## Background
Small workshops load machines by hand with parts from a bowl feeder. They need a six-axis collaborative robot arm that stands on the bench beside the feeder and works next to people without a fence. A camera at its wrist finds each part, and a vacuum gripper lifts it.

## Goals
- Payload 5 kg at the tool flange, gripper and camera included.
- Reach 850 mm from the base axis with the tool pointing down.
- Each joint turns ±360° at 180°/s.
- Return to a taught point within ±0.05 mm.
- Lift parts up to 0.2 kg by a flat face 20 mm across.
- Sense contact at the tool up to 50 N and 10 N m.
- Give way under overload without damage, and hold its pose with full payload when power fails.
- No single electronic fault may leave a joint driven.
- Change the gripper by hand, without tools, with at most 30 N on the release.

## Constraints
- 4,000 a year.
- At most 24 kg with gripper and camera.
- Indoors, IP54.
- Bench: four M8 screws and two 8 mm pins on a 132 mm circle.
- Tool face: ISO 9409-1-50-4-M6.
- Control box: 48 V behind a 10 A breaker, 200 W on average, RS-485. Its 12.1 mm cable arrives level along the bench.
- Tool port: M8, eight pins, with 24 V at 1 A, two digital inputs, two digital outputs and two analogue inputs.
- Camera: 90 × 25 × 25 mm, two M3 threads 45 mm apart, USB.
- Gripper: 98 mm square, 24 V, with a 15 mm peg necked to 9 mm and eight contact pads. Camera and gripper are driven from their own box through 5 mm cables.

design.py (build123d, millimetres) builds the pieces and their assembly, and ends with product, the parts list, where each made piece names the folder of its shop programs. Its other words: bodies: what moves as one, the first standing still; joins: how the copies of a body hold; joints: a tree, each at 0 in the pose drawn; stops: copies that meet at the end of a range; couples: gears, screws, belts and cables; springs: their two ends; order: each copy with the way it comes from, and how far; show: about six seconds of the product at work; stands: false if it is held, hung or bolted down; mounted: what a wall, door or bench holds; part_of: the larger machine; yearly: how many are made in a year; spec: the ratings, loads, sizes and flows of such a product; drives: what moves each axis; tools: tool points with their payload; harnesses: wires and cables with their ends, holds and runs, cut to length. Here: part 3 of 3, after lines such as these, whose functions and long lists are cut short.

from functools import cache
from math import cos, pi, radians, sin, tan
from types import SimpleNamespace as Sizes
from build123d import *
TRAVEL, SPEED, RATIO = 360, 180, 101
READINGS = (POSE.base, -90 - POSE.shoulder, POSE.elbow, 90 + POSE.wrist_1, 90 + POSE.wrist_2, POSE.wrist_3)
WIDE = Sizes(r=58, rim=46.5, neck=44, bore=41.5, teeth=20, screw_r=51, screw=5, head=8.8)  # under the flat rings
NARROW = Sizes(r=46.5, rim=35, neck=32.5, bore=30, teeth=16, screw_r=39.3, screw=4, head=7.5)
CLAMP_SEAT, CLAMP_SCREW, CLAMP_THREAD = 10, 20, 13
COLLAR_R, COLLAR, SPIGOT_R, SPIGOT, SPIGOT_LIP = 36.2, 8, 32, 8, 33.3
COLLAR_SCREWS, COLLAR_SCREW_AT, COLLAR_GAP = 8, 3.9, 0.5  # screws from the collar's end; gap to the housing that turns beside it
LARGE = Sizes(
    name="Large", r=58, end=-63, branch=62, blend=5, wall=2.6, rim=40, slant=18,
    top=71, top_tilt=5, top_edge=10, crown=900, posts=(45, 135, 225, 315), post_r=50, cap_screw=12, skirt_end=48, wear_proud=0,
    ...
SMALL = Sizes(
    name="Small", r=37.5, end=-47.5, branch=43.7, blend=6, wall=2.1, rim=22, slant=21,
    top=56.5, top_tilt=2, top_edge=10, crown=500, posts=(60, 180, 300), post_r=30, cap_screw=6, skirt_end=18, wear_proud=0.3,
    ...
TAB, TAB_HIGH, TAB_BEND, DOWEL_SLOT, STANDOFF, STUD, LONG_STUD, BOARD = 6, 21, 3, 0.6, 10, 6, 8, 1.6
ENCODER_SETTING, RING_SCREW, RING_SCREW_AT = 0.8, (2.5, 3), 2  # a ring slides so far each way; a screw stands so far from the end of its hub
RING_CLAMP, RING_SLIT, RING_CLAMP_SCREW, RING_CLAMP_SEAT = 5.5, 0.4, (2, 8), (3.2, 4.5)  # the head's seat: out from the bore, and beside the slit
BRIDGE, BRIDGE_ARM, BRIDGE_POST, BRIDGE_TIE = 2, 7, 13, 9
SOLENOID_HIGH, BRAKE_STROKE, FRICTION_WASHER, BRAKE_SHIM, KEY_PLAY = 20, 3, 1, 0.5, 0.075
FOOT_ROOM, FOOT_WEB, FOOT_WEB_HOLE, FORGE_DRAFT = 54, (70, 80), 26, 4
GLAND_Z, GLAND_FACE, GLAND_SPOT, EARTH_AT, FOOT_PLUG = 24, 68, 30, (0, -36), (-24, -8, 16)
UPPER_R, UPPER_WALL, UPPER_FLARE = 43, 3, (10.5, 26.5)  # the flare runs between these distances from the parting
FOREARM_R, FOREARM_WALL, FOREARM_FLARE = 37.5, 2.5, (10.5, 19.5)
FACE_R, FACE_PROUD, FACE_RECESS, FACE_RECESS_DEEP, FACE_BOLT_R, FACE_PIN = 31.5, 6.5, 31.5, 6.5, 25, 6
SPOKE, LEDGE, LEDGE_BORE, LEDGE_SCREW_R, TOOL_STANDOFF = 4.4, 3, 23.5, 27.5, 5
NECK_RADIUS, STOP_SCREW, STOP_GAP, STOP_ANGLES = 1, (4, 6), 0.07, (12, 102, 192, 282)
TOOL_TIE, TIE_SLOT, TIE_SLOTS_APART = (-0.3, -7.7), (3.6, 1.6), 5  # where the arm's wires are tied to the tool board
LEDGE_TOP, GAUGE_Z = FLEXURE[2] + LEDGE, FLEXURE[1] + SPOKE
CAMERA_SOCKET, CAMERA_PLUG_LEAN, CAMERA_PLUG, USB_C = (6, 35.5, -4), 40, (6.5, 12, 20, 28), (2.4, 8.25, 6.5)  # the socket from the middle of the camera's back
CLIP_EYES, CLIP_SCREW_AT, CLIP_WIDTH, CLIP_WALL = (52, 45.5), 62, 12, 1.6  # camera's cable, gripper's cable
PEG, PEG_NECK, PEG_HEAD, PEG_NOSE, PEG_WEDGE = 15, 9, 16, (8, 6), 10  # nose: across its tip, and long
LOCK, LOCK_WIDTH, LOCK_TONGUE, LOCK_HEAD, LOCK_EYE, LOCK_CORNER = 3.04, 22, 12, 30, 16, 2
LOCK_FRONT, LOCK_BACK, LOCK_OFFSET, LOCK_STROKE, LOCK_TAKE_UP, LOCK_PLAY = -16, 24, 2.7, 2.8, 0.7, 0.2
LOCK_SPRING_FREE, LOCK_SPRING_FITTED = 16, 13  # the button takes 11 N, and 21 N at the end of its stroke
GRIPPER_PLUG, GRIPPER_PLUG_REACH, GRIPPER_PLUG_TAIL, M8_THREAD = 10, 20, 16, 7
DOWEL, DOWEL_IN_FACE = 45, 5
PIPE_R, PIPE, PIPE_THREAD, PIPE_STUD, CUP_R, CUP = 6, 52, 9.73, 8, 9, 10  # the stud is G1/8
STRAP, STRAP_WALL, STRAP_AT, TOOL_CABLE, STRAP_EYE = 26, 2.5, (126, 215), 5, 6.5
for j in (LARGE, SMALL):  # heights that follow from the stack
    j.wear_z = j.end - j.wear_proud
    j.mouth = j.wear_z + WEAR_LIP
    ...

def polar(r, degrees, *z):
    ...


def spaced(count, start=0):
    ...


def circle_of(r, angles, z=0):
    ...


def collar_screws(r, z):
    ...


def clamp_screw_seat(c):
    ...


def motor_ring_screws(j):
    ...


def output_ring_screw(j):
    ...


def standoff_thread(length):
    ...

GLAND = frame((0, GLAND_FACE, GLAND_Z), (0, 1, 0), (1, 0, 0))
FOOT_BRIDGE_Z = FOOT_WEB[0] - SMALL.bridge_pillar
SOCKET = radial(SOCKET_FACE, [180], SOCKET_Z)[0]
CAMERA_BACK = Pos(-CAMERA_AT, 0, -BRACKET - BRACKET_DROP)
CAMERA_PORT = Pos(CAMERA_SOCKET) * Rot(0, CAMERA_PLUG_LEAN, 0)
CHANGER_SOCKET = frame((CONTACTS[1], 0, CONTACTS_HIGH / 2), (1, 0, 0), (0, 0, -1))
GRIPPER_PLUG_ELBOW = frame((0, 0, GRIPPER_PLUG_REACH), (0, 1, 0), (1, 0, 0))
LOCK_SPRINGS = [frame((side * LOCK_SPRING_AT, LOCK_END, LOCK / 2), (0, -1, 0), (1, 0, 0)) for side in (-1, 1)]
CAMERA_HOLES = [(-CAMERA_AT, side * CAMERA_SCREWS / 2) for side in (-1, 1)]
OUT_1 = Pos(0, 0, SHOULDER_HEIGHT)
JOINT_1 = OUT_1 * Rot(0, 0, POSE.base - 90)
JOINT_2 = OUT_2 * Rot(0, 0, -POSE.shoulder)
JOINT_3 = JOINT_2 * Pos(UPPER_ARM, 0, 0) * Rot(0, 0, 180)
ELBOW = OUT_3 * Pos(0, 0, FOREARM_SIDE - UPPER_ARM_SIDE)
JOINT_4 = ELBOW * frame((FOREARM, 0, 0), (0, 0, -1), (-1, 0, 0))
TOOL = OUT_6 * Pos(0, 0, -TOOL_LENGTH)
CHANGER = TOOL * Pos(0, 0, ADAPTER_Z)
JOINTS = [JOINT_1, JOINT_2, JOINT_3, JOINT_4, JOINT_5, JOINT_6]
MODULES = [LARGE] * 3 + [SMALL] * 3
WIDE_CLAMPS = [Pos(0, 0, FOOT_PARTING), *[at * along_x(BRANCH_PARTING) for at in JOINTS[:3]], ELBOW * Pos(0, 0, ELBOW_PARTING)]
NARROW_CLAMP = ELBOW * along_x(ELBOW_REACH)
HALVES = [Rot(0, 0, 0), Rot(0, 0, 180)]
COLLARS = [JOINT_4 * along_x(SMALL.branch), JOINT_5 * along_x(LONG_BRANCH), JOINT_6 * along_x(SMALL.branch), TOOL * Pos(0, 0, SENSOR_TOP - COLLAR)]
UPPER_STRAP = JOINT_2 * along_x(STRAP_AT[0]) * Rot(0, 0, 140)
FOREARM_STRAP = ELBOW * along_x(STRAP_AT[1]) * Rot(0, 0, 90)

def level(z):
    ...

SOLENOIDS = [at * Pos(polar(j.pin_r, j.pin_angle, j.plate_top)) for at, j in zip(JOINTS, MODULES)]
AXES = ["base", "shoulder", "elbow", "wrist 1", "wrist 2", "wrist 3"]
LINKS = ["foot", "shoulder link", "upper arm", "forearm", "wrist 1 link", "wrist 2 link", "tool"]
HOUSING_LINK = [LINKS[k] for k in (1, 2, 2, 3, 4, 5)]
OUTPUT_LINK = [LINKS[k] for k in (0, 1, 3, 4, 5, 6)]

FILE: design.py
HOUSINGS = ["Large housing-1", "Large housing-2", "Large housing-3", "Small housing-1", "Long wrist housing-1", "Small housing-2"]
GREY, BLUE, BRIGHT, BLACK = "#6b6d70 paint", "#8dbbd9 plastic", "aluminium", "black rubber"
WROUGHT, SHEET, DIE_CAST = "aluminium 6061-T6", "aluminium 5052-H32", "aluminium A380"
HIGH_STRENGTH, SHAFT_STEEL, PLATE_STEEL, STAR_STEEL = "aluminium 7075-T6", "alloy steel 42CrMo4", "structural steel S355", "steel C45"


def point(at, *xyz):
    return [round(v, 3) for v in (at * Pos(*xyz)).position]


def way(at, *xyz):
    return [round(v, 6) for v in (at * Pos(*xyz)).position - at.position]


def batch(name, count, k=0):
    """The names of the k-th set of so many copies."""
    return [f"{name}-{count * k + n + 1}" for n in range(count)]


def all_of(i, name, count):
    return batch(f"{MODULES[i].name} {name}", count, i % 3)


def of(i, *names):
    """The copies of these pieces in joint i."""
    return [all_of(i, name, 1)[0] for name in names]


def solenoid_of(i):
    return of(i, "brake solenoid", "brake pin") if MODULES[i] is LARGE else [f"Brake solenoid-{i - 2}", f"Brake pin-{i - 2}"]


def made(name, material, finish):
    return {name: {"folder": name.lower().replace(" ", "_"), "material": material, "finish": finish}}


def unit(name, material, finish, grams, **more):
    return {"bought": name, "material": material, "finish": finish, "grams": grams, **more}


def thread(male, d, pitch, at, length):
    return {"male": male, "d": d, "pitch": pitch, "from": point(at, 0, 0, 0), "to": point(at, 0, 0, length)}


def standoff_unit(length, stud=STUD):
    return unit(f"brass board pillar M3, {length} long, with a stud of {stud}", "brass", "brass", round(0.22 * length, 1),
                threads=[thread(True, 3, 0.5, level(0), -stud), thread(False, 3, 0.5, level(length), -standoff_thread(length))])


def solenoid_pieces(j, name, watts, grams):
    sold = f"tubular pull solenoid {j.solenoid} x {SOLENOID_HIGH}, 12 V, {watts} W continuous, stroke {BRAKE_STROKE}, spring return, hardened {j.pin} mm locking pin"
    return {f"{name} solenoid": unit(sold, "steel and copper", "zinc steel", grams[0], threads=[thread(True, j.nose, j.nose_pitch, level(0), -j.plate)]),
            f"{name} pin": unit(sold, "hardened steel", "bright steel", grams[1])}


def joint_pieces(j):
    pick = lambda large, small: large if j is LARGE else small
    sizes = lambda ring: " x ".join(map(str, ring))
    gear = f"strain wave reducer, hat component set {j.gear}, 100 to 1, {j.rated} N m"
    bearing = f"bolted crossed roller bearing with lip seal for size {j.gear}, {2 * j.gear_r} across, tilting moment {pick(258, 74)} N m"
    motor = f"frameless torque motor {j.stator} x {j.stack}, bore {j.rotor_bore}, {pick(1.4, 0.25)} N m, {pick(3.9, 0.7)} N m peak, {pick(0.13, 0.1)} N m/A, {pick(3500, 4600)} rpm at 48 V"
    front, rear = (f"thin section bearing {sizes(ring)}, radial, sealed, clearance C3" for ring in (j.front, j.rear))
    steady = f"thin section bearing {sizes(j.steady)}, radial, with non-contact seals"
    encoder = f"magnetic encoder ring, absolute, nonius tracks of {j.pole_pairs} and {j.pole_pairs - 1} pole pairs"
    bought = {
        "flexspline": unit(gear, "alloy steel", "bright steel", pick(115, 35)),
        "circular spline": unit(gear, "ductile iron", "grey steel", pick(175, 40)),
        "wave generator": unit(gear, "alloy steel", "bright steel", pick(150, 27)),
        "output bearing outer": unit(bearing, "bearing steel", "grey steel", pick(520, 170)),
        "output bearing inner": unit(bearing, "bearing steel", "bright steel", pick(425, 135),
                                     threads=[thread(False, j.bolt, pick(0.7, 0.5), at, 2.75 * j.bolt) for at in circle_of(j.flange_bolt_r, spaced(j.flange_bolts), j.spline[1])]),
        "output seal": unit(bearing, "rubber NBR", BLACK, pick(4, 2)),
        "front bearing inner": unit(front, "bearing steel", "bright steel", pick(10, 3)),
        "front bearing outer": unit(front, "bearing steel", "bright steel", pick(16, 5)),
        "rear bearing inner": unit(rear, "bearing steel", "bright steel", pick(11, 2)),
        "rear bearing outer": unit(rear, "bearing steel", "bright steel", pick(18, 4)),
        "tube bearing inner": unit(steady, "bearing steel", "bright steel", pick(3, 1.2)),
        "tube bearing outer": unit(steady, "bearing steel", "bright steel", pick(4.5, 2)),
        "preload spring": unit(f"wave spring washer for a {j.front[1]} bearing, {pick(75, 40)} N", "spring steel", "bright steel", pick(1.1, 0.26), flexible=True),
        "shaft seal": unit(f"rotary shaft seal {sizes(j.seal)}, nbr", "rubber NBR", BLACK, pick(5, 2)),
        "stator": unit(motor, "laminated silicon steel and copper", "copper", pick(334, 84)),
        "rotor": unit(motor, "steel ring with neodymium magnets", "nickel", pick(120, 32)),
        "friction washer": unit(f"dry friction washer {j.star_seat} x {j.star_face - 2} x {FRICTION_WASHER}, friction 0.3 to 0.4 on steel", "phenolic brake lining", "#4a4038 plastic", pick(1.7, 0.6)),
        "brake spring": unit(f"wave spring washer for {j.star_seat} mm shaft, {j.spring_free} high when free, {j.spring_force} N at {j.star_spring}",
                             "spring steel", "bright steel", pick(3.6, 0.55), flexible=True),
        "brake shim": unit(f"shim ring {j.star_seat} x {j.star_face - 2} x {BRAKE_SHIM}, picked from 0.2 to 0.8", "spring steel", "bright steel", pick(3.4, 1.1)),
        "circlip": unit(f"shaft circlip DIN 471 {j.star_seat} x {j.circlip[1]}", "spring steel", "blackened steel", pick(6, 1.5), flexible=True),
        "motor encoder ring": unit(f"{encoder}, on a tapped hub, bore {j.star_seat}", "steel with bonded ferrite", "blackened steel", pick(37, 14),
                                   threads=[thread(False, RING_SCREW[0], 0.45, at, -RING_SCREW[1]) for at in motor_ring_screws(j)]),
        "output encoder ring": unit(f"{encoder}, on a slit clamping hub, bore {j.ring_bore}", "steel with bonded ferrite", "blackened steel", pick(48, 17),
                                    threads=[thread(False, RING_CLAMP_SCREW[0], 0.4, output_ring_screw(j) * level(-RING_CLAMP_SEAT[1] - RING_SLIT), -RING_CLAMP)]),
        "motor ring screw": {"bought": "ISO4026 M{}x{}".format(*RING_SCREW)},
        "output ring screw": {"bought": "ISO4762 M{}x{}".format(*RING_CLAMP_SCREW)},
        "plate dowel": {"bought": "ISO2338 {}x{}".format(*j.dowel)},
        "plate screw": {"bought": "ISO4762 M{}x{}".format(*j.plate_screw)},
        "brim O-ring": {"bought": f"ORING {j.brim_seal}x{j.cord}"},
        "spline O-ring": {"bought": f"ORING {j.spline_seal}x{j.cord}"},
        "gear screw": {"bought": f"ISO4762 M{j.bolt}x{j.gear_bolt}"},
        "flange screw": {"bought": f"ISO4762 M{j.bolt}x{j.flange_bolt}"},
        "cap screw": {"bought": f"ISO7380 M3x{j.cap_screw}", "finish": "zinc steel"},
        "board standoff": standoff_unit(STANDOFF, LONG_STUD),
        "bridge standoff": standoff_unit(j.bridge_pillar),
        "cap standoff": standoff_unit(j.pillar)}
    pieces = {f"{j.name} {name}": entry for name, entry in bought.items()}
    for name, material, finish in [
            ("housing", DIE_CAST, GREY), ("cap", "PC-ABS", BLUE), ("cap gasket", "foam", "#6b6d70 rubber"), ("output flange", WROUGHT, BRIGHT),
            ("cable tube", WROUGHT, BRIGHT), ("wear ring", "PTFE", "black plastic"), ("motor shaft", SHAFT_STEEL, "bright steel"),
            ("rotor hub", SHAFT_STEEL, "bright steel"), ("brake star", STAR_STEEL, "blackened steel"), ("mounting plate", PLATE_STEEL, "zinc steel"),
            ("drive board", "FR4", "green"), ("wire bridge", "PA6-GF30", "black plastic"), ("wire bush", "PA6", "white plastic"), ("pressure ring", "spring steel", "blackened steel")]:
        pieces |= made(f"{j.name} {name}", material, finish)
    return pieces


GRIPPER_UNIT = "electric vacuum gripper with its own pump, 24 V, 0.6 A"
pieces = {
    **made("Foot", WROUGHT, BRIGHT), **made("Foot cover", SHEET, BRIGHT),
    **joint_pieces(LARGE), **joint_pieces(SMALL), **made("Long wrist housing", DIE_CAST, GREY),
    **made("Upper arm tube", WROUGHT, BRIGHT), **made("Forearm tube", WROUGHT, BRIGHT), **made("Elbow piece", "aluminium A356", GREY),
    **made("Upper tube end", WROUGHT, BRIGHT), **made("Forearm flared end", WROUGHT, BRIGHT), **made("Forearm spigot end", WROUGHT, BRIGHT),
    **made("Clamp half", WROUGHT, BRIGHT), **made("Forearm clamp half", WROUGHT, BRIGHT),
    **made("Large flat ring", "rubber NBR", BLACK), **made("Forearm flat ring", "rubber NBR", BLACK), **made("Wrist flat ring", "rubber NBR", BLACK),
    **made("Sensor housing", WROUGHT, BRIGHT), **made("Tool flange", HIGH_STRENGTH, BRIGHT), **made("Tool board", "FR4", "green"),
    **made("Camera bracket", SHEET, BRIGHT), **made("Tool adapter", WROUGHT, BRIGHT), **made("Suction pipe", HIGH_STRENGTH, BRIGHT),
    **made("Changer plate", "stainless steel 304", "bright steel"), **made("Lock slide", "stainless steel 420", "bright steel"),
    **made("Release button", "PC-ABS", "#4a8fc4 plastic"), **made("Lock spring", "spring steel", "bright steel"),
    **solenoid_pieces(LARGE, "Large brake", 2.4, (31, 4.7)), **solenoid_pieces(SMALL, "Brake", 1.5, (14, 1.5)),
    "Cable gland": unit("cable gland M20 x 1.5, cable 7 to 13 mm, nylon, IP68", "pa6", "black plastic", 13, threads=[thread(True, 20, 1.5, level(0), -9)]),
    "Tool socket": unit("circular connector M8 A, 8 pins, panel, front mount, with leads, 30 V, 1.5 A", "brass", "nickel", 5, threads=[thread(True, 8, 0.75, level(0), -4.5)]),
    "Strain gauges": unit("strain gauge foil, six full bridges of 1 kilohm, matched to aluminium, with leads", "polyimide", "#b87324 plastic", 0.3),
    "Tool standoff": standoff_unit(TOOL_STANDOFF),
    "Camera": unit("depth camera 90 x 25 x 25, USB, 5 V", "aluminium", BRIGHT, 72, threads=[thread(False, 3, 0.5, Pos(0, y), -4) for x, y in CAMERA_HOLES]),
    "Camera plug": unit("moulded USB-C plug of the camera's robot cable", "TPU", "black plastic", 5),
    "Cable clip": unit("twin P-clip for two 5 mm cables, nylon", "pa6", "black plastic", 1.3),
    "Contact block": unit("spring contact block, 8 gilded pins, 30 V, 1.5 A, with an M8 A socket", "PBT-GF30", "black plastic", 7, threads=[thread(True, 8, 1, CHANGER_SOCKET, M8_THREAD)]),
    "Gripper plug": unit("moulded M8 A plug of the gripper's robot cable, 8 pins, angled", "TPU", "black plastic", 7, threads=[thread(False, 8, 1, level(0), M8_THREAD + 1)]),
    "Gripper coupling": unit(GRIPPER_UNIT, "aluminium with a hardened steel peg", BRIGHT, 125),
    "Gripper pads": unit(GRIPPER_UNIT, "PBT-GF30", "black plastic", 0.4),
    "Gripper lid": unit(GRIPPER_UNIT, "PC-ABS", "#1d2022 plastic", 70),
    "Gripper body": unit(GRIPPER_UNIT, "aluminium", "#b4b4b2 paint", 604, threads=[thread(False, PIPE_THREAD, 0.907, level(0), PIPE_STUD + 2)]),
    "Suction cup": unit("vacuum suction cup 18 mm, flat, nitrile, M5 male, 9 N", "rubber NBR", "#8c8478 rubber", 4, threads=[thread(True, 5, 0.8, level(0), 5)]),
    "Upper arm strap": unit("hook-and-loop cable strap with an eye, for an 86 tube", "fabric", "black fabric", 14),
    "Forearm strap": unit("hook-and-loop cable strap with an eye, for a 75 tube", "fabric", "black fabric", 12),
    "Sensor O-ring": {"bought": "ORING 61x1.5"},
    "Overload stop screw": {"bought": "ISO4026 M{}x{}".format(*STOP_SCREW)},

    "Cover screw": {"bought": "ISO7380 M3x6"}, "Foot bridge screw": {"bought": "ISO7380 M3x8"}, "Earth screw": {"bought": "ISO4762 M4x8"},
    "Clamp screw": {"bought": f"ISO4762 M{WIDE.screw}x{CLAMP_SCREW}"}, "Forearm clamp screw": {"bought": f"ISO4762 M{NARROW.screw}x{CLAMP_SCREW}"},
    "Collar screw": {"bought": "ISO10642 M3x10"}, "Sensor screw": {"bought": "ISO10642 M3x8"}, "Tool board screw": {"bought": "ISO7380 M3x5"},
    "Camera screw": {"bought": "ISO7380 M3x8"}, "Tool screw": {"bought": "ISO4762 M6x20"}, "Tool dowel": {"bought": f"ISO2338 {FACE_PIN}x{DOWEL}"},
    "Clip screw": {"bought": "ISO7380 M3x8"}, "Changer screw": {"bought": "ISO10642 M3x8"}}


def clamp_of(k):
    return batch("Clamp half", 2, k) + batch("Clamp screw", 2, k) + batch("Large flat ring", 1, k)


def collar_of(k):
    return batch("Collar screw", COLLAR_SCREWS, k) + batch("Wrist flat ring", 1, k)


FOREARM_CLAMP = batch("Forearm clamp half", 2) + batch("Forearm clamp screw", 2) + ["Forearm flat ring-1"]
GRIPPER_PARTS = ["Gripper coupling-1", "Gripper pads-1", "Gripper lid-1", "Gripper body-1"]
UPPER_ENDS, FOREARM_ENDS = batch("Upper tube end", 2), ["Forearm flared end-1", "Forearm spigot end-1"]
FOOT_BRIDGE, FOOT_PILLARS = "Small wire bridge-4", batch("Small bridge standoff", 2, 3)
bodies = {
    "foot": ["Foot-1", FOOT_BRIDGE, *FOOT_PILLARS, *clamp_of(0)],
    "shoulder link": clamp_of(1),
    "upper arm": ["Upper arm tube-1", *UPPER_ENDS, "Upper arm strap-1", *clamp_of(2), *clamp_of(3)],
    "forearm": ["Elbow piece-1", "Forearm tube-1", *FOREARM_ENDS, "Forearm strap-1", *clamp_of(4), *FOREARM_CLAMP, *collar_of(0)],
    "wrist 1 link": collar_of(1),
    "wrist 2 link": collar_of(2),
    "tool": ["Sensor housing-1", "Tool flange-1", "Sensor O-ring-1", "Strain gauges-1", "Tool board-1", "Tool socket-1", *collar_of(3), *batch("Overload stop screw", 4),
             *batch("Sensor screw", 6), *batch("Tool standoff", 3), *batch("Tool board screw", 3), "Camera bracket-1", "Camera-1", *batch("Camera screw", 2),
             "Camera plug-1", "Cable clip-1", "Clip screw-1", "Tool adapter-1", "Tool dowel-1", *batch("Tool screw", 4), *batch("Lock spring", 2),
             "Contact block-1", "Gripper plug-1", "Changer plate-1", *batch("Changer screw", 4)],
    "lock slide": ["Lock slide-1", "Release button-1"],
    "gripper": [*GRIPPER_PARTS, "Suction pipe-1", "Suction cup-1"]}
# Screws, standoffs, solenoids, socket and suction pipe go in with thread locker, which also seals the open threads; it is not listed as a join
joins = [["Strain gauges-1", "Tool flange-1", "glue"], ["Tool dowel-1", "Tool adapter-1", "press"],
         ["Release button-1", "Lock slide-1", "glue"], ["Camera plug-1", "Camera-1", "press"],  # the button is bonded with epoxy
         ["Upper arm strap-1", "Upper arm tube-1", "tie"], ["Forearm strap-1", "Forearm tube-1", "tie"]]  # the straps close by hook and loop
# The tubes' ends are laser welded all round. Teeth and screw holes are cut after that; then the seams are dressed flush, and the whole is brushed and anodised.
joins += [[end, tube, "weld"] for tube, ends in (("Upper arm tube-1", UPPER_ENDS), ("Forearm tube-1", FOREARM_ENDS)) for end in ends]
CLAMPED = [("Foot-1", "Large output flange-1"), (HOUSINGS[0], "Large output flange-2"), (HOUSINGS[1], UPPER_ENDS[0]),
           (HOUSINGS[2], UPPER_ENDS[1]), ("Elbow piece-1", "Large output flange-3"), ("Elbow piece-1", FOREARM_ENDS[0])]
for clamp, rims in zip([*map(clamp_of, range(5)), FOREARM_CLAMP], CLAMPED):
    joins += [[half, rim, "clamp"] for half in clamp[:2] for rim in rims]

# Two dry linings at a friction of 0.3 to 0.4 let a large joint slip at 181 to 242 N m and a small one at 29 to 39: above the 116 and 11 N m of weight and payload,
# below the 284 and 54 N m that the gears bear for a moment. Each hub's shim is picked on a slip test, 0.1 for a tenth of the torque.
joints, couples, drives, stops = [], [], [], []
for i, (axis, at, j) in enumerate(zip(AXES, JOINTS, MODULES)):
    posts, housing = len(j.posts), HOUSINGS[i]
    bodies[HOUSING_LINK[i]] += [
        housing, solenoid_of(i)[0], *all_of(i, "gear screw", j.bolts), *all_of(i, "cap screw", posts), *all_of(i, "brim O-ring", 2),
        *all_of(i, "board standoff", posts + 2), *all_of(i, "bridge standoff", 2), *all_of(i, "cap standoff", posts - 2),
        *all_of(i, "plate dowel", 2), *all_of(i, "plate screw", len(j.plate_screws)),
        *of(i, "cap", "cap gasket", "flexspline", "output bearing outer", "output seal", "wear ring", "rear bearing outer", "shaft seal", "stator",
            "mounting plate", "drive board", "wire bridge")]
    bodies[OUTPUT_LINK[i]] += all_of(i, "flange screw", j.flange_bolts) + all_of(i, "spline O-ring", 2) + of(
        i, "output flange", "circular spline", "output bearing inner", "cable tube", "wire bush", "tube bearing inner", "front bearing outer", "preload spring",
        "output encoder ring", "output ring screw")
    bodies[f"{axis} rotor"] = of(i, "motor shaft", "wave generator", "front bearing inner", "rear bearing inner", "tube bearing outer", "rotor hub", "rotor",
                                 "pressure ring", "brake spring", "brake shim", "circlip", "motor encoder ring") + all_of(i, "friction washer", 2) + all_of(i, "motor ring screw", 2)
    bodies[f"{axis} brake star"] = of(i, "brake star")
    bodies[f"{axis} brake pin"] = solenoid_of(i)[1:]
    joins += [[*of(i, name), housing, how] for name, how in [("stator", "glue"), ("rear bearing outer", "glue"), ("shaft seal", "press"), ("wear ring", "press")]]
    joins += [[*of(i, one, other), how] for one, other, how in [
        ("wave generator", "motor shaft", "press"), ("front bearing inner", "motor shaft", "press"), ("rear bearing inner", "motor shaft", "press"),
        ("rotor hub", "motor shaft", "press"), ("rotor", "rotor hub", "glue"), ("tube bearing outer", "rotor hub", "press"), ("cap gasket", "cap", "glue"),
        ("cable tube", "output flange", "glue"), ("wire bush", "output flange", "glue"), ("circlip", "rotor hub", "snap"), ("output encoder ring", "cable tube", "clamp")]]
    joins += [[dowel, housing, "press"] for dowel in all_of(i, "plate dowel", 2)]
    line = {"at": point(at, 0, 0, j.gear_face), "axis": way(at, 0, 0, 1)}
    joints += [
        {"name": axis, "type": "hinge", "on": LINKS[i], "moves": LINKS[i + 1], **line, "range": [-TRAVEL - READINGS[i], TRAVEL - READINGS[i]]},
        {"name": f"{axis} rotor", "type": "hinge", "on": HOUSING_LINK[i], "moves": f"{axis} rotor", **line},
        {"name": f"{axis} slip clutch", "type": "hinge", "on": f"{axis} rotor", "moves": f"{axis} brake star", "at": point(at, 0, 0, j.star_z),
         "axis": line["axis"], "holds_by": [all_of(i, "friction washer", 2)[1], *of(i, "brake star")]},
        {"name": f"{axis} brake", "type": "slide", "on": HOUSING_LINK[i], "moves": f"{axis} brake pin", "at": point(SOLENOIDS[i], 0, 0, 0),
         "axis": way(at, 0, 0, -1), "range": [0, BRAKE_STROKE], "holds_by": solenoid_of(i)}]  # up by the coil, down by the unit's own spring
    stops += [{"joint": f"{axis} brake", "at": end, "between": solenoid_of(i)} for end in (0, BRAKE_STROKE)]
    housing_moves = HOUSING_LINK[i] == LINKS[i + 1]
    # The circular spline is the output and the flexspline stands with the stator, so the 100 to 1 set gives 101.
    couples.append({"follows": f"{axis} rotor", "drive": axis, "ratio": -RATIO if housing_moves else RATIO, "unit": True,
                    "between": of(i, "wave generator", "flexspline" if housing_moves else "circular spline")})
    # Rated is the gear's figure for its full life at 2000 rpm. Stretched out with the whole payload (gripper and camera are part of it) at the flange,
    # shoulder (105 N m) and wrist 1 (8 N m) work above it, but within the 108 and 11 N m that these gears bear on average.
    drives.append({"joint": axis, "by": of(i, "stator", "rotor"), "rated": j.rated, "peak": j.peak, "speed": SPEED, "brake": True})

# The quick changer is worked by hand: with the button pressed, the gripper pulls straight off; pushed on, it latches by itself.
LATCH = ["Lock slide-1", "Gripper coupling-1"]
joints += [
    {"name": "release", "type": "slide", "on": "tool", "moves": "lock slide", "at": point(CHANGER, 0, 0, LOCK / 2), "axis": way(TOOL, 0, 1, 0), "range": [0, LOCK_STROKE]},
    {"name": "tool change", "type": "slide", "on": "tool", "moves": "gripper", "at": point(CHANGER, 0, 0, 0), "axis": way(TOOL, 0, 0, -1),
     "range": [0, PEG_HEAD + PEG_NOSE[1] + 1], "after": {"release": LOCK_STROKE}, "comes_out": True, "holds_by": LATCH}]
stops += [{"joint": "release", "at": 0, "between": LATCH}, {"joint": "release", "at": LOCK_STROKE, "between": ["Lock slide-1", "Tool adapter-1"]},
          {"joint": "tool change", "at": 0, "between": ["Gripper coupling-1", "Changer plate-1"]}]
springs = [{"copy": name, "from": ["tool", point(CHANGER * at, 0, 0, 0)], "to": ["lock slide", point(CHANGER * at, 0, 0, LOCK_SPRING_FITTED)]}
           for name, at in zip(batch("Lock spring", 2), LOCK_SPRINGS)]


# ---- Order of assembly
def put(names, at, side, travel=130):
    """They come along the z of that frame, from this side."""
    return {"put": names, "from": way(at, 0, 0, side), "travel": travel}


def module_steps(i):
    at, j, axis = JOINTS[i], MODULES[i], AXES[i]
    from_cap, from_output = (lambda names: put(names, at, 1)), (lambda names: put(names, at, -1))
    washers, standoffs = all_of(i, "friction washer", 2), all_of(i, "board standoff", len(j.posts) + 2)
    locked = lambda name, holes: [put([screw], at * hole, 1, j.r) for screw, hole in zip(all_of(i, name, len(holes)), holes)]
    return [
        {"group": f"{axis} output", "steps": [{"put": of(i, "output flange")}, from_cap(of(i, "cable tube")), from_output(of(i, "wire bush")), from_cap(of(i, "preload spring"))]},
        {"group": f"{axis} hub", "steps": [{"put": of(i, "rotor hub")}, from_output(of(i, "rotor")), from_cap(washers[:1]), from_cap(of(i, "brake star")), from_cap(washers[1:]),
                                           *[from_cap(of(i, name)) for name in ("pressure ring", "brake spring", "brake shim", "circlip")]]},
        {"group": f"{axis} shaft", "steps": [{"put": of(i, "motor shaft")}, from_cap(of(i, "rear bearing outer", "rear bearing inner"))]},
        *[{"group": f"{axis} {name}", "steps": [{"put": of(i, name)}, from_output(rings[:1]), from_cap(rings[1:])]}  # grease keeps the O-rings in their grooves
          for name, rings in (("flexspline", all_of(i, "brim O-ring", 2)), ("circular spline", all_of(i, "spline O-ring", 2)))],
        {"group": f"{axis} joint", "steps": [  # while something is pressed onto the shaft, its other end stands on the press table
            {"put": [HOUSINGS[i]]}, from_cap(all_of(i, "plate dowel", 2)), from_cap(of(i, "stator")), from_cap(of(i, "shaft seal")),
            from_output([f"@{axis} shaft"]), from_cap([f"@{axis} hub"]),
            *map(from_output, [
                [f"@{axis} flexspline"], of(i, "output bearing outer", "output bearing inner", "output seal"), all_of(i, "gear screw", j.bolts),
                [f"@{axis} circular spline"], of(i, "wave generator"), of(i, "front bearing outer", "front bearing inner")]),
            from_cap(of(i, "tube bearing outer", "tube bearing inner")),
            *map(from_output, [of(i, "wear ring"), [f"@{axis} output"], all_of(i, "flange screw", j.flange_bolts)]),
            *map(from_cap, [of(i, "mounting plate"), all_of(i, "plate screw", len(j.plate_screws)), standoffs[:-2], of(i, "motor encoder ring")]),
            *locked("motor ring screw", motor_ring_screws(j)),
            *map(from_cap, [solenoid_of(i), of(i, "drive board"), standoffs[-2:], all_of(i, "cap standoff", len(j.posts) - 2), of(i, "output encoder ring")]),
            *locked("output ring screw", [output_ring_screw(j)]),
            *map(from_cap, [of(i, "wire bridge"), all_of(i, "bridge standoff", 2)])]}]


def stretched_on(ring):
    return {"put": [ring], "in_place": "opened"}  # an endless ring: it waits on one of the two pieces, and is then stretched over the connection


def clamp_steps(names, at, c):
    seats = [at * half * clamp_screw_seat(c) for half in HALVES]
    return [put([name], seat, 1, 60) for name, seat in zip(names, seats * 2)] + [stretched_on(names[4])]


def collar_steps(k):
    *screws, band = collar_of(k)
    return [put([name], COLLARS[k] * hole, 1, 15) for name, hole in zip(screws, collar_screws(COLLAR_R, 0))] + [stretched_on(band)]


def cap_steps(i):
    return [{"group": f"{AXES[i]} cap", "steps": [{"put": of(i, "cap")}, put(of(i, "cap gasket"), JOINTS[i], -1, 60)]},
            *[put(names, JOINTS[i], 1, 60) for names in ([f"@{AXES[i]} cap"], all_of(i, "cap screw", len(MODULES[i].posts)))]]


order = [
    *[step for i in range(6) for step in module_steps(i)],
    {"group": "flexure", "steps": [{"put": ["Tool flange-1"]}, put(["Strain gauges-1"], TOOL, 1), put(batch("Overload stop screw", 4), TOOL, 1), put(["Sensor O-ring-1"], TOOL, -1)]},
    {"group": "sensor", "steps": [
        {"put": ["Sensor housing-1"]}, put(["@flexure"], TOOL, -1), put(batch("Sensor screw", 6), TOOL, 1), put(batch("Tool standoff", 3), TOOL, 1),
        put(["Tool board-1"], TOOL, 1), put(batch("Tool board screw", 3), TOOL, 1), put(["Tool socket-1"], TOOL * SOCKET, 1)]},
    {"group": "foot", "steps": [
        {"put": ["Foot-1"]}, put(["Cable gland-1"], GLAND, 1), *[put(names, OUT_1, -1) for names in (["Earth screw-1"], FOOT_PILLARS, [FOOT_BRIDGE], batch("Foot bridge screw", 2))],
        put(["@base joint"], JOINT_1, 1), *clamp_steps(clamp_of(0), WIDE_CLAMPS[0], WIDE), put(["Foot cover-1"], OUT_1, -1), put(batch("Cover screw", 4), OUT_1, -1)]},
    *[{"group": name, "steps": [{"put": [tube]}, put(ends[:1], at, -1), put(ends[1:], at, 1)]}
      for name, tube, ends, at in (("upper tube", "Upper arm tube-1", UPPER_ENDS, WIDE_CLAMPS[2]), ("forearm tube", "Forearm tube-1", FOREARM_ENDS, NARROW_CLAMP))],
    {"put": ["@foot"]},
    put(["@shoulder joint"], JOINT_2, 1), *clamp_steps(clamp_of(1), WIDE_CLAMPS[1], WIDE),
    put(["@upper tube"], WIDE_CLAMPS[2], 1), *clamp_steps(clamp_of(2), WIDE_CLAMPS[2], WIDE),
    put(["@elbow joint"], WIDE_CLAMPS[2], 1), *clamp_steps(clamp_of(3), WIDE_CLAMPS[3], WIDE),
    put(["Elbow piece-1"], ELBOW, -1), *clamp_steps(clamp_of(4), WIDE_CLAMPS[4], WIDE),
    put(["@forearm tube"], NARROW_CLAMP, 1), *clamp_steps(FOREARM_CLAMP, NARROW_CLAMP, NARROW),
    *[step for k, group in enumerate(["@wrist 1 joint", "@wrist 2 joint", "@wrist 3 joint", "@sensor"]) for step in (put([group], COLLARS[k], -1), *collar_steps(k))],
    *[step for i in range(6) for step in cap_steps(i)],
    {"group": "lock", "steps": [{"put": ["Lock slide-1"]}, {"put": ["Release button-1"], "from": way(TOOL, 0, -1, 0), "travel": 20}]},
    {"group": "changer", "steps": [
        {"put": ["Tool adapter-1"]}, put(["Tool dowel-1"], TOOL, 1),
        *[put(names, TOOL, -1) for names in (["Contact block-1"], ["@lock"], batch("Lock spring", 2), ["Changer plate-1"], batch("Changer screw", 4))], put(["Camera bracket-1"], TOOL, 1)]},
    put(["@changer"], TOOL, -1), put(batch("Tool screw", 4), TOOL, -1), put(["Camera-1"], TOOL, -1), put(batch("Camera screw", 2), TOOL, 1),
    put(GRIPPER_PARTS, TOOL, -1) | {"aside": {name: way(TOOL, 0, LOCK_STROKE, 0) for name in bodies["lock slide"]}},
    put(["Camera plug-1"], TOOL * CAMERA_PORT, 1, 15), put(["Gripper plug-1"], CHANGER * CHANGER_SOCKET, 1, 15), put(["Cable clip-1"], TOOL, 1, 15), put(["Clip screw-1"], TOOL, 1, 15),
    put(["Suction pipe-1"], TOOL, -1), put(["Suction cup-1"], TOOL, -1),
    {"put": ["Upper arm strap-1"], "in_place": "wound"}, {"put": ["Forearm strap-1"], "in_place": "wound"}]  # wrapped round tube and cables

# ---- Wiring
# 48 V comes from the control box through the arm cable, 4 A on average, and chains from board to board; so does the RS-485 bus.
# The controller keeps the whole arm under 480 W. As far as the elbow each pole has two AWG20 wires (14 A together) on two contacts (18 A or more), behind the box's
# 10 A breaker. There a 5 A fuse guards the forearm's AWG20 (8.8 A) and 5 A plugs; each wrist board passes the supply on through a 3 A fuse, which guards
# AWG24 (5 A), and to the tool board AWG26 (3.3 A) and a 3 A plug. The PVC arm cable lies still: it ends in a latching plug in the foot, its screen on the earth ring.
# From there on all wires are fine-stranded and thin-walled. They are tied on both sides of each joint, with the joint in the middle of its range, and between the ties
# they bear 450 degrees each way. There the power wires lie loose beside the bus pair, which has two long turns of its own.
# Each drive board makes 12 V (0.4 A), from that 5 V (0.25 A) for its two read heads, and 3.3 V for each of its two processors.
# Its three half bridges feed the motor through J5. With 75% through the gear a large joint gives 9.8 N m an amp. Its board gives 13 A without end and 15.5 A for
# two seconds, by two leads and two 10 A contacts a phase. At full reach the shoulder takes 8.8 A to hold and 11.8 A while it lifts; its motor bears 10.8 A all day.
# A small joint gives 7.6 N m an amp: 2 A and 3.8 A. At 180 degrees a second the motors make 41 and 32 V of the 48.
# The controller reads the motor's encoder, makes the pulses and switches the low side of the brake coil on J6 (0.2 or 0.13 A). The monitor reads the output's
# encoder and switches the 12 V of gate drivers and coil. Both see the currents and check each other; either one alone takes the torque off and drops the pin.
# The tool board ends the bus. It makes 3.3 V for itself and the strain gauges on J3, and apart from that 0, 12 or 24 V (1 A) for the tool socket on J2. There is no fan.
# The stop button and its contactors are in the control box: the drives brake the arm, then the 48 V is cut and all six brake pins drop.
# If the supply fails at speed, each motor feeds its own board while it is braked, and the pin drops below about a third of full speed.
# Camera (5 V, USB) and gripper (24 V, 0.6 A) have their own cables from the bench, outside the arm, as their maker's control box drives both; the tool socket is for other tools.
TRUNK = [("AWG20", 5)] * 4 + [("AWG24", 3)] * 2 + [("AWG26", 1.2)]  # each power wire
COLOURS = {"+48V": "red", "GND": "black", "BUS_A": "white", "BUS_B": "blue"}
WIRE_ARCH = 26
CAMERA_LOOP = [[-350, -200, 675], [-325, -270, 700], [-260, -280, 740], [-205, -195, 790], [-190, -100, 810], [-185, 30, 810],
               [-165, 140, 795], [-115, 150, 770], [-80, 65, 740]]
GRIPPER_LOOP = [[-335, -190, 680], [-280, -240, 715], [-205, -240, 750], [-135, -160, 785], [-120, 0, 805], [-110, 120, 800],
                [-85, 130, 765], [-65, 60, 740]]
BENCH_LOOP = [[75, -75, 200], [85, 20, 180], [90, 140, 195], [90, 235, 255], [90, 245, 345], [90, 170, 380],
              [92, 95, 315], [92, 60, 170], [90, 35, 0]]


def trunk_nets(contacts):
    return ["+48V"] * contacts + ["GND"] * contacts + ["BUS_A", "BUS_B"]


def board_end(i, ref):
    return {"board": of(i, "drive board")[0], "ref": ref}


def over_board(i, x, y, high):
    return point(JOINTS[i], x, y, MODULES[i].board_top + high)


def joint_side(i, side, power=None):
    """The plugs of the wires that come to a board through the hollow shaft or from the branch: ends, holds, runs, and the way from the hold outward."""
    j, at, name = MODULES[i], JOINTS[i], f"{AXES[i]} {side}"
    if side == "shaft":
        x, first, tie, z = 0, 0, of(i, "wire bridge")[0], j.bridge_z + BRIDGE + BRIDGE_TIE
        onward = [point(at, 0, 0, j.seat), point(at, 0, 0, j.tube_end)]
    else:
        x, first, tie, z = j.tab + j.bundle_r, 1, of(i, "mounting plate")[0], j.plate_z + TAB_HIGH - 4
        onward = [point(at, x + 3, 0, j.plate_z)]
    hold = {"tie": tie, "at": point(at, x, 0, z), "along": way(at, 0, 0, 1), "after": tie}  # looped on with its post, and drawn tight when the wires come
    ends, runs = {}, []
    for plug, k in (("power", power or first), ("bus", first + 2)):
        ends[f"{name} {plug}"] = board_end(i, f"J{k + 1}") | {"keyed": "labelled, and each lead is cut to its own socket"}
        arch = over_board(i, (x + j.sockets[k][0]) / 2, j.sockets[k][1] / 2, WIRE_ARCH - 5 * (plug == "bus"))
        runs.append({"via": [name, j.leads[k], arch, f"{name} {plug}"]} | ({"cover": "twisted"} if plug == "bus" else {}))
    pins = [f"{name} {plug}.{pin + 1}" for plug, count in (("power", 2 if power else 2 * j.contacts), ("bus", 2)) for pin in range(count)]
    return Sizes(name=name, ends=ends, holds={name: hold}, runs=runs, onward=onward, pins=pins, fused=bool(power) or j is SMALL and side == "shaft")


def trunk(k, name, after, near, length, far, between=(), **cover):
    """The power wires and the bus pair from one board to the next."""
    (gauge, amps), nets = TRUNK[k], trunk_nets(len(near.pins) // 2 - 1)
    sizes = [[f"AWG26 PTFE flex {COLOURS[net]}", 0.05] if "BUS" in net else [f"{gauge} PTFE flex {COLOURS[net]}", amps] for net in nets]
    nets = ["+48V_FUSED>+48V" if net == "+48V" and near.fused else net for net in nets]
    return {"name": name, "after": after, "ends": near.ends | far.ends, "holds": near.holds | far.holds,
            "runs": [*near.runs, {"via": [near.name, length, *near.onward, *between, *far.onward[::-1], far.name], **cover}, *far.runs],
            "wires": [[net, one, other, *size] for net, one, other, size in zip(nets, near.pins, far.pins, sizes)]}


def one_end(name, end, contacts=1):
    return Sizes(name=name, ends={name: end}, holds={}, runs=[], onward=[], pins=[f"{name}.{pin + 1}" for pin in range(2 * contacts + 2)], fused=False)


def foot_plug(side, mates):
    return {"by": "Mini-Fit 2x3", "at": list(FOOT_PLUG), "out": [0, side, 0], "row": [1, 0, 0], "mates": mates}


def foot_side():
    """The wires come down the base's axis to the bridge in the foot, and go on from its tie, at rest, to the arm cable's plug."""
    side = one_end("foot", foot_plug(-1, "Arm cable.plug"), LARGE.contacts)
    side.name, side.runs = "foot tie", [["foot tie", 78, [0, -8, 18], [0, -22, 16], [-12, -33, 16], "foot"]]
    side.holds = {side.name: {"tie": FOOT_BRIDGE, "at": [LARGE.bundle_r - SMALL.bundle_r, 0, FOOT_BRIDGE_Z - BRIDGE - BRIDGE_TIE], "along": [0, 0, 1]}}
    return side


def sensor_side():
    """The wires bend out of the last shaft and are tied to the tool board, through its two slots, before their plug."""
    side = one_end("sensor", {"board": "Tool board-1", "ref": "J1", "after": "Tool board-1", "fitted_in_place": True})
    at = point(TOOL, *TOOL_TIE, LEDGE_TOP + TOOL_STANDOFF + BOARD + 1.2)
    side.name, side.runs = "sensor tie", [["sensor tie", 8, "sensor"]]
    side.holds = {side.name: {"tie": "Tool board-1", "at": at, "along": way(TOOL, 0, 1, 0), "after": "Tool board-1"}}
    return side


def motor_leads(i):
    j, at = MODULES[i], JOINTS[i]
    x, y = polar(j.lead_r, j.lead_angle)
    lead = {"on": of(i, "stator")[0], "by": "lead", "at": point(at, x, y, j.stack_top + j.winding - 0.5), "out": way(at, 0, 0, 1), "row": way(at, *polar(1, j.lead_angle + 90, 0))}
    wire, amps = ("AWG16 PTFE flex", 6.5) if j is LARGE else ("AWG22 silicone", 2)
    phases = sorted([("U", "red"), ("V", "white"), ("W", "black")] * j.contacts)
    arch = [(x / 2, y, WIRE_ARCH - 6), (2, 0.7 * j.sockets[4][1], WIRE_ARCH - 6)] if j is LARGE else [(x / 2, 0.65 * j.sockets[4][1], WIRE_ARCH)]  # six leads bend flat, across their row
    return {"name": f"{AXES[i].capitalize()} motor leads", "after": of(i, "drive board")[0], "ends": {"motor": lead, "board": board_end(i, "J5")},
            "runs": [["motor", j.leads[4], over_board(i, x, y, 8), *[over_board(i, *place) for place in arch], "board"]],
            "wires": [[f"MOTOR_{phase}", f"motor.{k}", f"board.{k}", f"{wire} {colour}", amps] for k, (phase, colour) in enumerate(phases, 1)]}


def brake_leads(i):
    j = MODULES[i]
    lead = {"on": solenoid_of(i)[0], "by": "lead", "at": point(SOLENOIDS[i], 0, 0, SOLENOID_HIGH), "out": way(JOINTS[i], 0, 0, 1), "row": way(JOINTS[i], 1, 0, 0)}
    return {"name": f"{AXES[i].capitalize()} brake leads", "after": of(i, "drive board")[0], "ends": {"coil": lead, "board": board_end(i, "J6")},
            "runs": [["coil", j.leads[5], "board"]], "wires": [[net, f"coil.{k}", f"board.{k}", "AWG28 PTFE yellow", 0.2] for k, net in ((1, "+12V_SAFE"), (2, "BRAKE"))]}


def arm_cable():
    """Its jacket ends behind the gland; its own cores go on to the plug and the earth screw."""
    cores = [(net, COLOURS[net], *(("0.14 mm2", 0.05) if "BUS" in net else ("1 mm2", TRUNK[0][1])), f"plug.{k}") for k, net in enumerate(trunk_nets(LARGE.contacts), 1)]
    cores.append(("PE", "green-yellow", "1.5 mm2", 0, "earth.1"))
    ends = {"box": {"by": "open", "at": [0, 260, 8], "out": [0, -1, 0]},
            "jacket": {"by": "strip", "at": point(GLAND, 0, 0, -24), "along": way(GLAND, 0, 0, -1)},
            "plug": foot_plug(1, "Base wires.foot") | {"fitted_in_place": True},
            "earth": {"on": "Foot-1", "by": "ring M4", "at": [*EARTH_AT, FOOT_WEB[0]], "out": [0.8, 0.6, 0], "row": [0, 0, -1]}}
    return {"name": "Arm cable", "after": "Earth screw-1", "ends": ends, "holds": {"gland": {"by": "Cable gland-1", "at": point(GLAND, 0, 0, 8), "along": way(GLAND, 0, 0, 1)}},
            "runs": [["box", 185, "gland", 32, "jacket"], ["jacket", 52, "plug"], ["jacket", 110, [28, 5, 45], "earth"]],
            "wires": [[net, f"jacket.{k}", to, f"{size} {colour}", amps] for k, (net, colour, size, amps, to) in enumerate(cores, 1)],
            "cables": [{"kind": "7x1 screened PVC cable with a twisted pair, black", "d": 12.1, "from": "box", "to": "jacket",
                        "cores": [[net, str(k), str(k), f"{colour} {size}", amps] for k, (net, colour, size, amps, to) in enumerate(cores, 1)]}]}


def tool_leads(name, after, lead, ref, run, nets, amps):
    colours = ("white", "brown", "green", "yellow", "grey", "pink", "blue", "red") * 2
    return {"name": name, "after": after, "ends": {"unit": {"by": "lead", "row": way(TOOL, 0, 1, 0), **lead}, "board": {"board": "Tool board-1", "ref": ref, "fitted_in_place": ref == "J2"}},
            "runs": [["unit", *run, "board"]], "wires": [[net, f"unit.{k}", f"board.{k}", f"AWG28 PTFE {colour}", amps] for k, (net, colour) in enumerate(zip(nets.split(), colours), 1)]}


def tool_cables():
    """From their plugs to the clip on the bracket, in service loops over the wrist, then together through the eyes of both straps and down to the bench."""
    plugs = {"camera": ("Camera-1", "USB-C", TOOL * CAMERA_BACK * CAMERA_PORT * level(CAMERA_PLUG[3])),
             "gripper": ("Contact block-1", "M8 8", CHANGER * CHANGER_SOCKET * GRIPPER_PLUG_ELBOW * level(GRIPPER_PLUG_TAIL))}
    ends = {end: {"on": on, "drawn": f"{end.capitalize()} plug-1", "by": by, "at": point(at, 0, 0, 0), "out": way(at, 0, 0, 1)} for end, (on, by, at) in plugs.items()}
    ends["bench"] = {"by": "open", "at": BENCH_LOOP[-1], "out": [0, 0.35, 0.94]}
    holds = {f"{end} clip": {"by": "Cable clip-1", "at": point(TOOL, -x, 0, TOOL_CABLE / 2 + CLIP_WALL), "along": way(TOOL, 0, 1, 0)} for end, x in zip(plugs, CLIP_EYES)}
    holds |= {strap: {"by": f"{strap} strap-1", "at": point(at, r + STRAP_EYE, 0, 0), "along": way(at, 0, 0, 1)}
              for strap, at, r in (("Forearm", FOREARM_STRAP, FOREARM_R), ("Upper arm", UPPER_STRAP, UPPER_R))}
    runs = [["camera", 160, point(TOOL, -70, 45, 28), point(TOOL, -55, 70, 32), point(TOOL, -52, 72, 10), "camera clip"],
            ["gripper", 165, point(TOOL, 35, 55, -18), point(TOOL, -15, 58, -6), point(TOOL, -42, 32, 3), "gripper clip"],
            ["camera clip", 920, *CAMERA_LOOP, "Forearm"], ["gripper clip", 920, *GRIPPER_LOOP, "Forearm"],
            ["Forearm", 655, point(ELBOW, 60, -58, 10), point(JOINT_3, -60, 42, -85), point(JOINT_3, 10, 78, -75), point(JOINT_3, 130, 60, -60), "Upper arm"],
            ["Upper arm", 1080, *BENCH_LOOP[:-1], "bench"]]
    return {"name": "Tool cables", "ends": ends, "holds": holds, "runs": runs,
            "cables": [{"kind": f"{kind} robot cable, black", "d": TOOL_CABLE, "from": end, "to": "bench", "amps": amps} for kind, end, amps in (("USB", "camera", 0.7), ("8x0.14", "gripper", 0.6))]}


harnesses = [
    arm_cable(),
    trunk(0, "Base wires", "@base joint", foot_side(), 184, joint_side(0, "shaft")),
    trunk(1, "Shoulder wires", "@shoulder joint", joint_side(0, "branch"), 182, joint_side(1, "shaft")),
    trunk(2, "Upper arm wires", "@elbow joint", joint_side(1, "branch"), 410, joint_side(2, "branch"), cover="twisted"),
    trunk(3, "Forearm wires", "@wrist 1 joint", joint_side(2, "shaft", power=6), 573, joint_side(3, "branch"), [point(ELBOW, 15, 0, 15), point(NARROW_CLAMP, 0, 0, 0), point(JOINT_4, 50, 0, -5)]),
    trunk(4, "Wrist 2 wires", "@wrist 2 joint", joint_side(3, "shaft"), 164, joint_side(4, "branch")),
    trunk(5, "Wrist 3 wires", "@wrist 3 joint", joint_side(4, "shaft"), 131, joint_side(5, "branch")),
    trunk(6, "Sensor wires", "@sensor", joint_side(5, "shaft"), 115, sensor_side()),
    *map(motor_leads, range(6)), *map(brake_leads, range(6)),
    tool_leads("Tool socket leads", "Tool socket-1", {"on": "Tool socket-1", "at": point(TOOL * SOCKET, 0, 0, -4.5), "out": way(TOOL, 1, 0, 0)}, "J2",
               [24, point(TOOL, -20, 0, 39)], "AI2 AI3 TI1 TI0 +24V TO1 TO0 GND", 1),
    tool_leads("Gauge leads", "Tool board-1", {"on": "Strain gauges-1", "at": point(TOOL, 20, 0, GAUGE_Z + 0.3), "out": way(TOOL, 0, 0, 1)}, "J3",
               [28, point(TOOL, 21, 0, 36)], "+3V3 P1 N1 P2 N2 P3 N3 P4 N4 P5 N5 P6 N6 GND", 0.01),
    tool_cables()]

product = {
    "name": "Six-axis collaborative robot arm, 5 kg",
    "yearly": 4000,
    "pieces": pieces, "bodies": bodies, "joins": joins, "joints": joints, "stops": stops, "springs": springs, "couples": couples, "drives": drives,
    "tools": [{"on": "Tool flange-1", "at": point(TOOL, 0, 0, 0), "payload_kg": 5}],
    "harnesses": harnesses,
    "order": order,
    "show": [
        {"move": {"shoulder": 22, "elbow": 18, "wrist 1": 40}, "seconds": 1.2},
        {"move": {"shoulder": 8, "elbow": -12, "wrist 1": -4}, "seconds": 0.8},
        {"move": {"base": 60, "wrist 1": 15, "wrist 2": 25, "wrist 3": 45}, "seconds": 1.1},
        {"move": {"base": 90, "shoulder": 35, "elbow": 15, "wrist 1": 50, "wrist 2": 0, "wrist 3": 90}, "seconds": 1.3},
        {"move": {axis: 0 for axis in AXES}, "seconds": 1.5},
        {"move": {f"{axis} brake": BRAKE_STROKE for axis in AXES}, "seconds": 0.3}],
    "stands": False, "part_of": "picking cell, bolted to its bench", "mounted": ["Foot-1"],
    "spec": {
        "grams": 20600 + 1150,
        "volts": 48, "watts": 200, "ip": 54,
        "mates": [["Foot-1", "PCD 132"], ["Tool flange-1", "PCD 50"]],
        "loads": [{"on": "Tool flange-1", "newtons": 50, "way": [0, 0, -1]}]}}
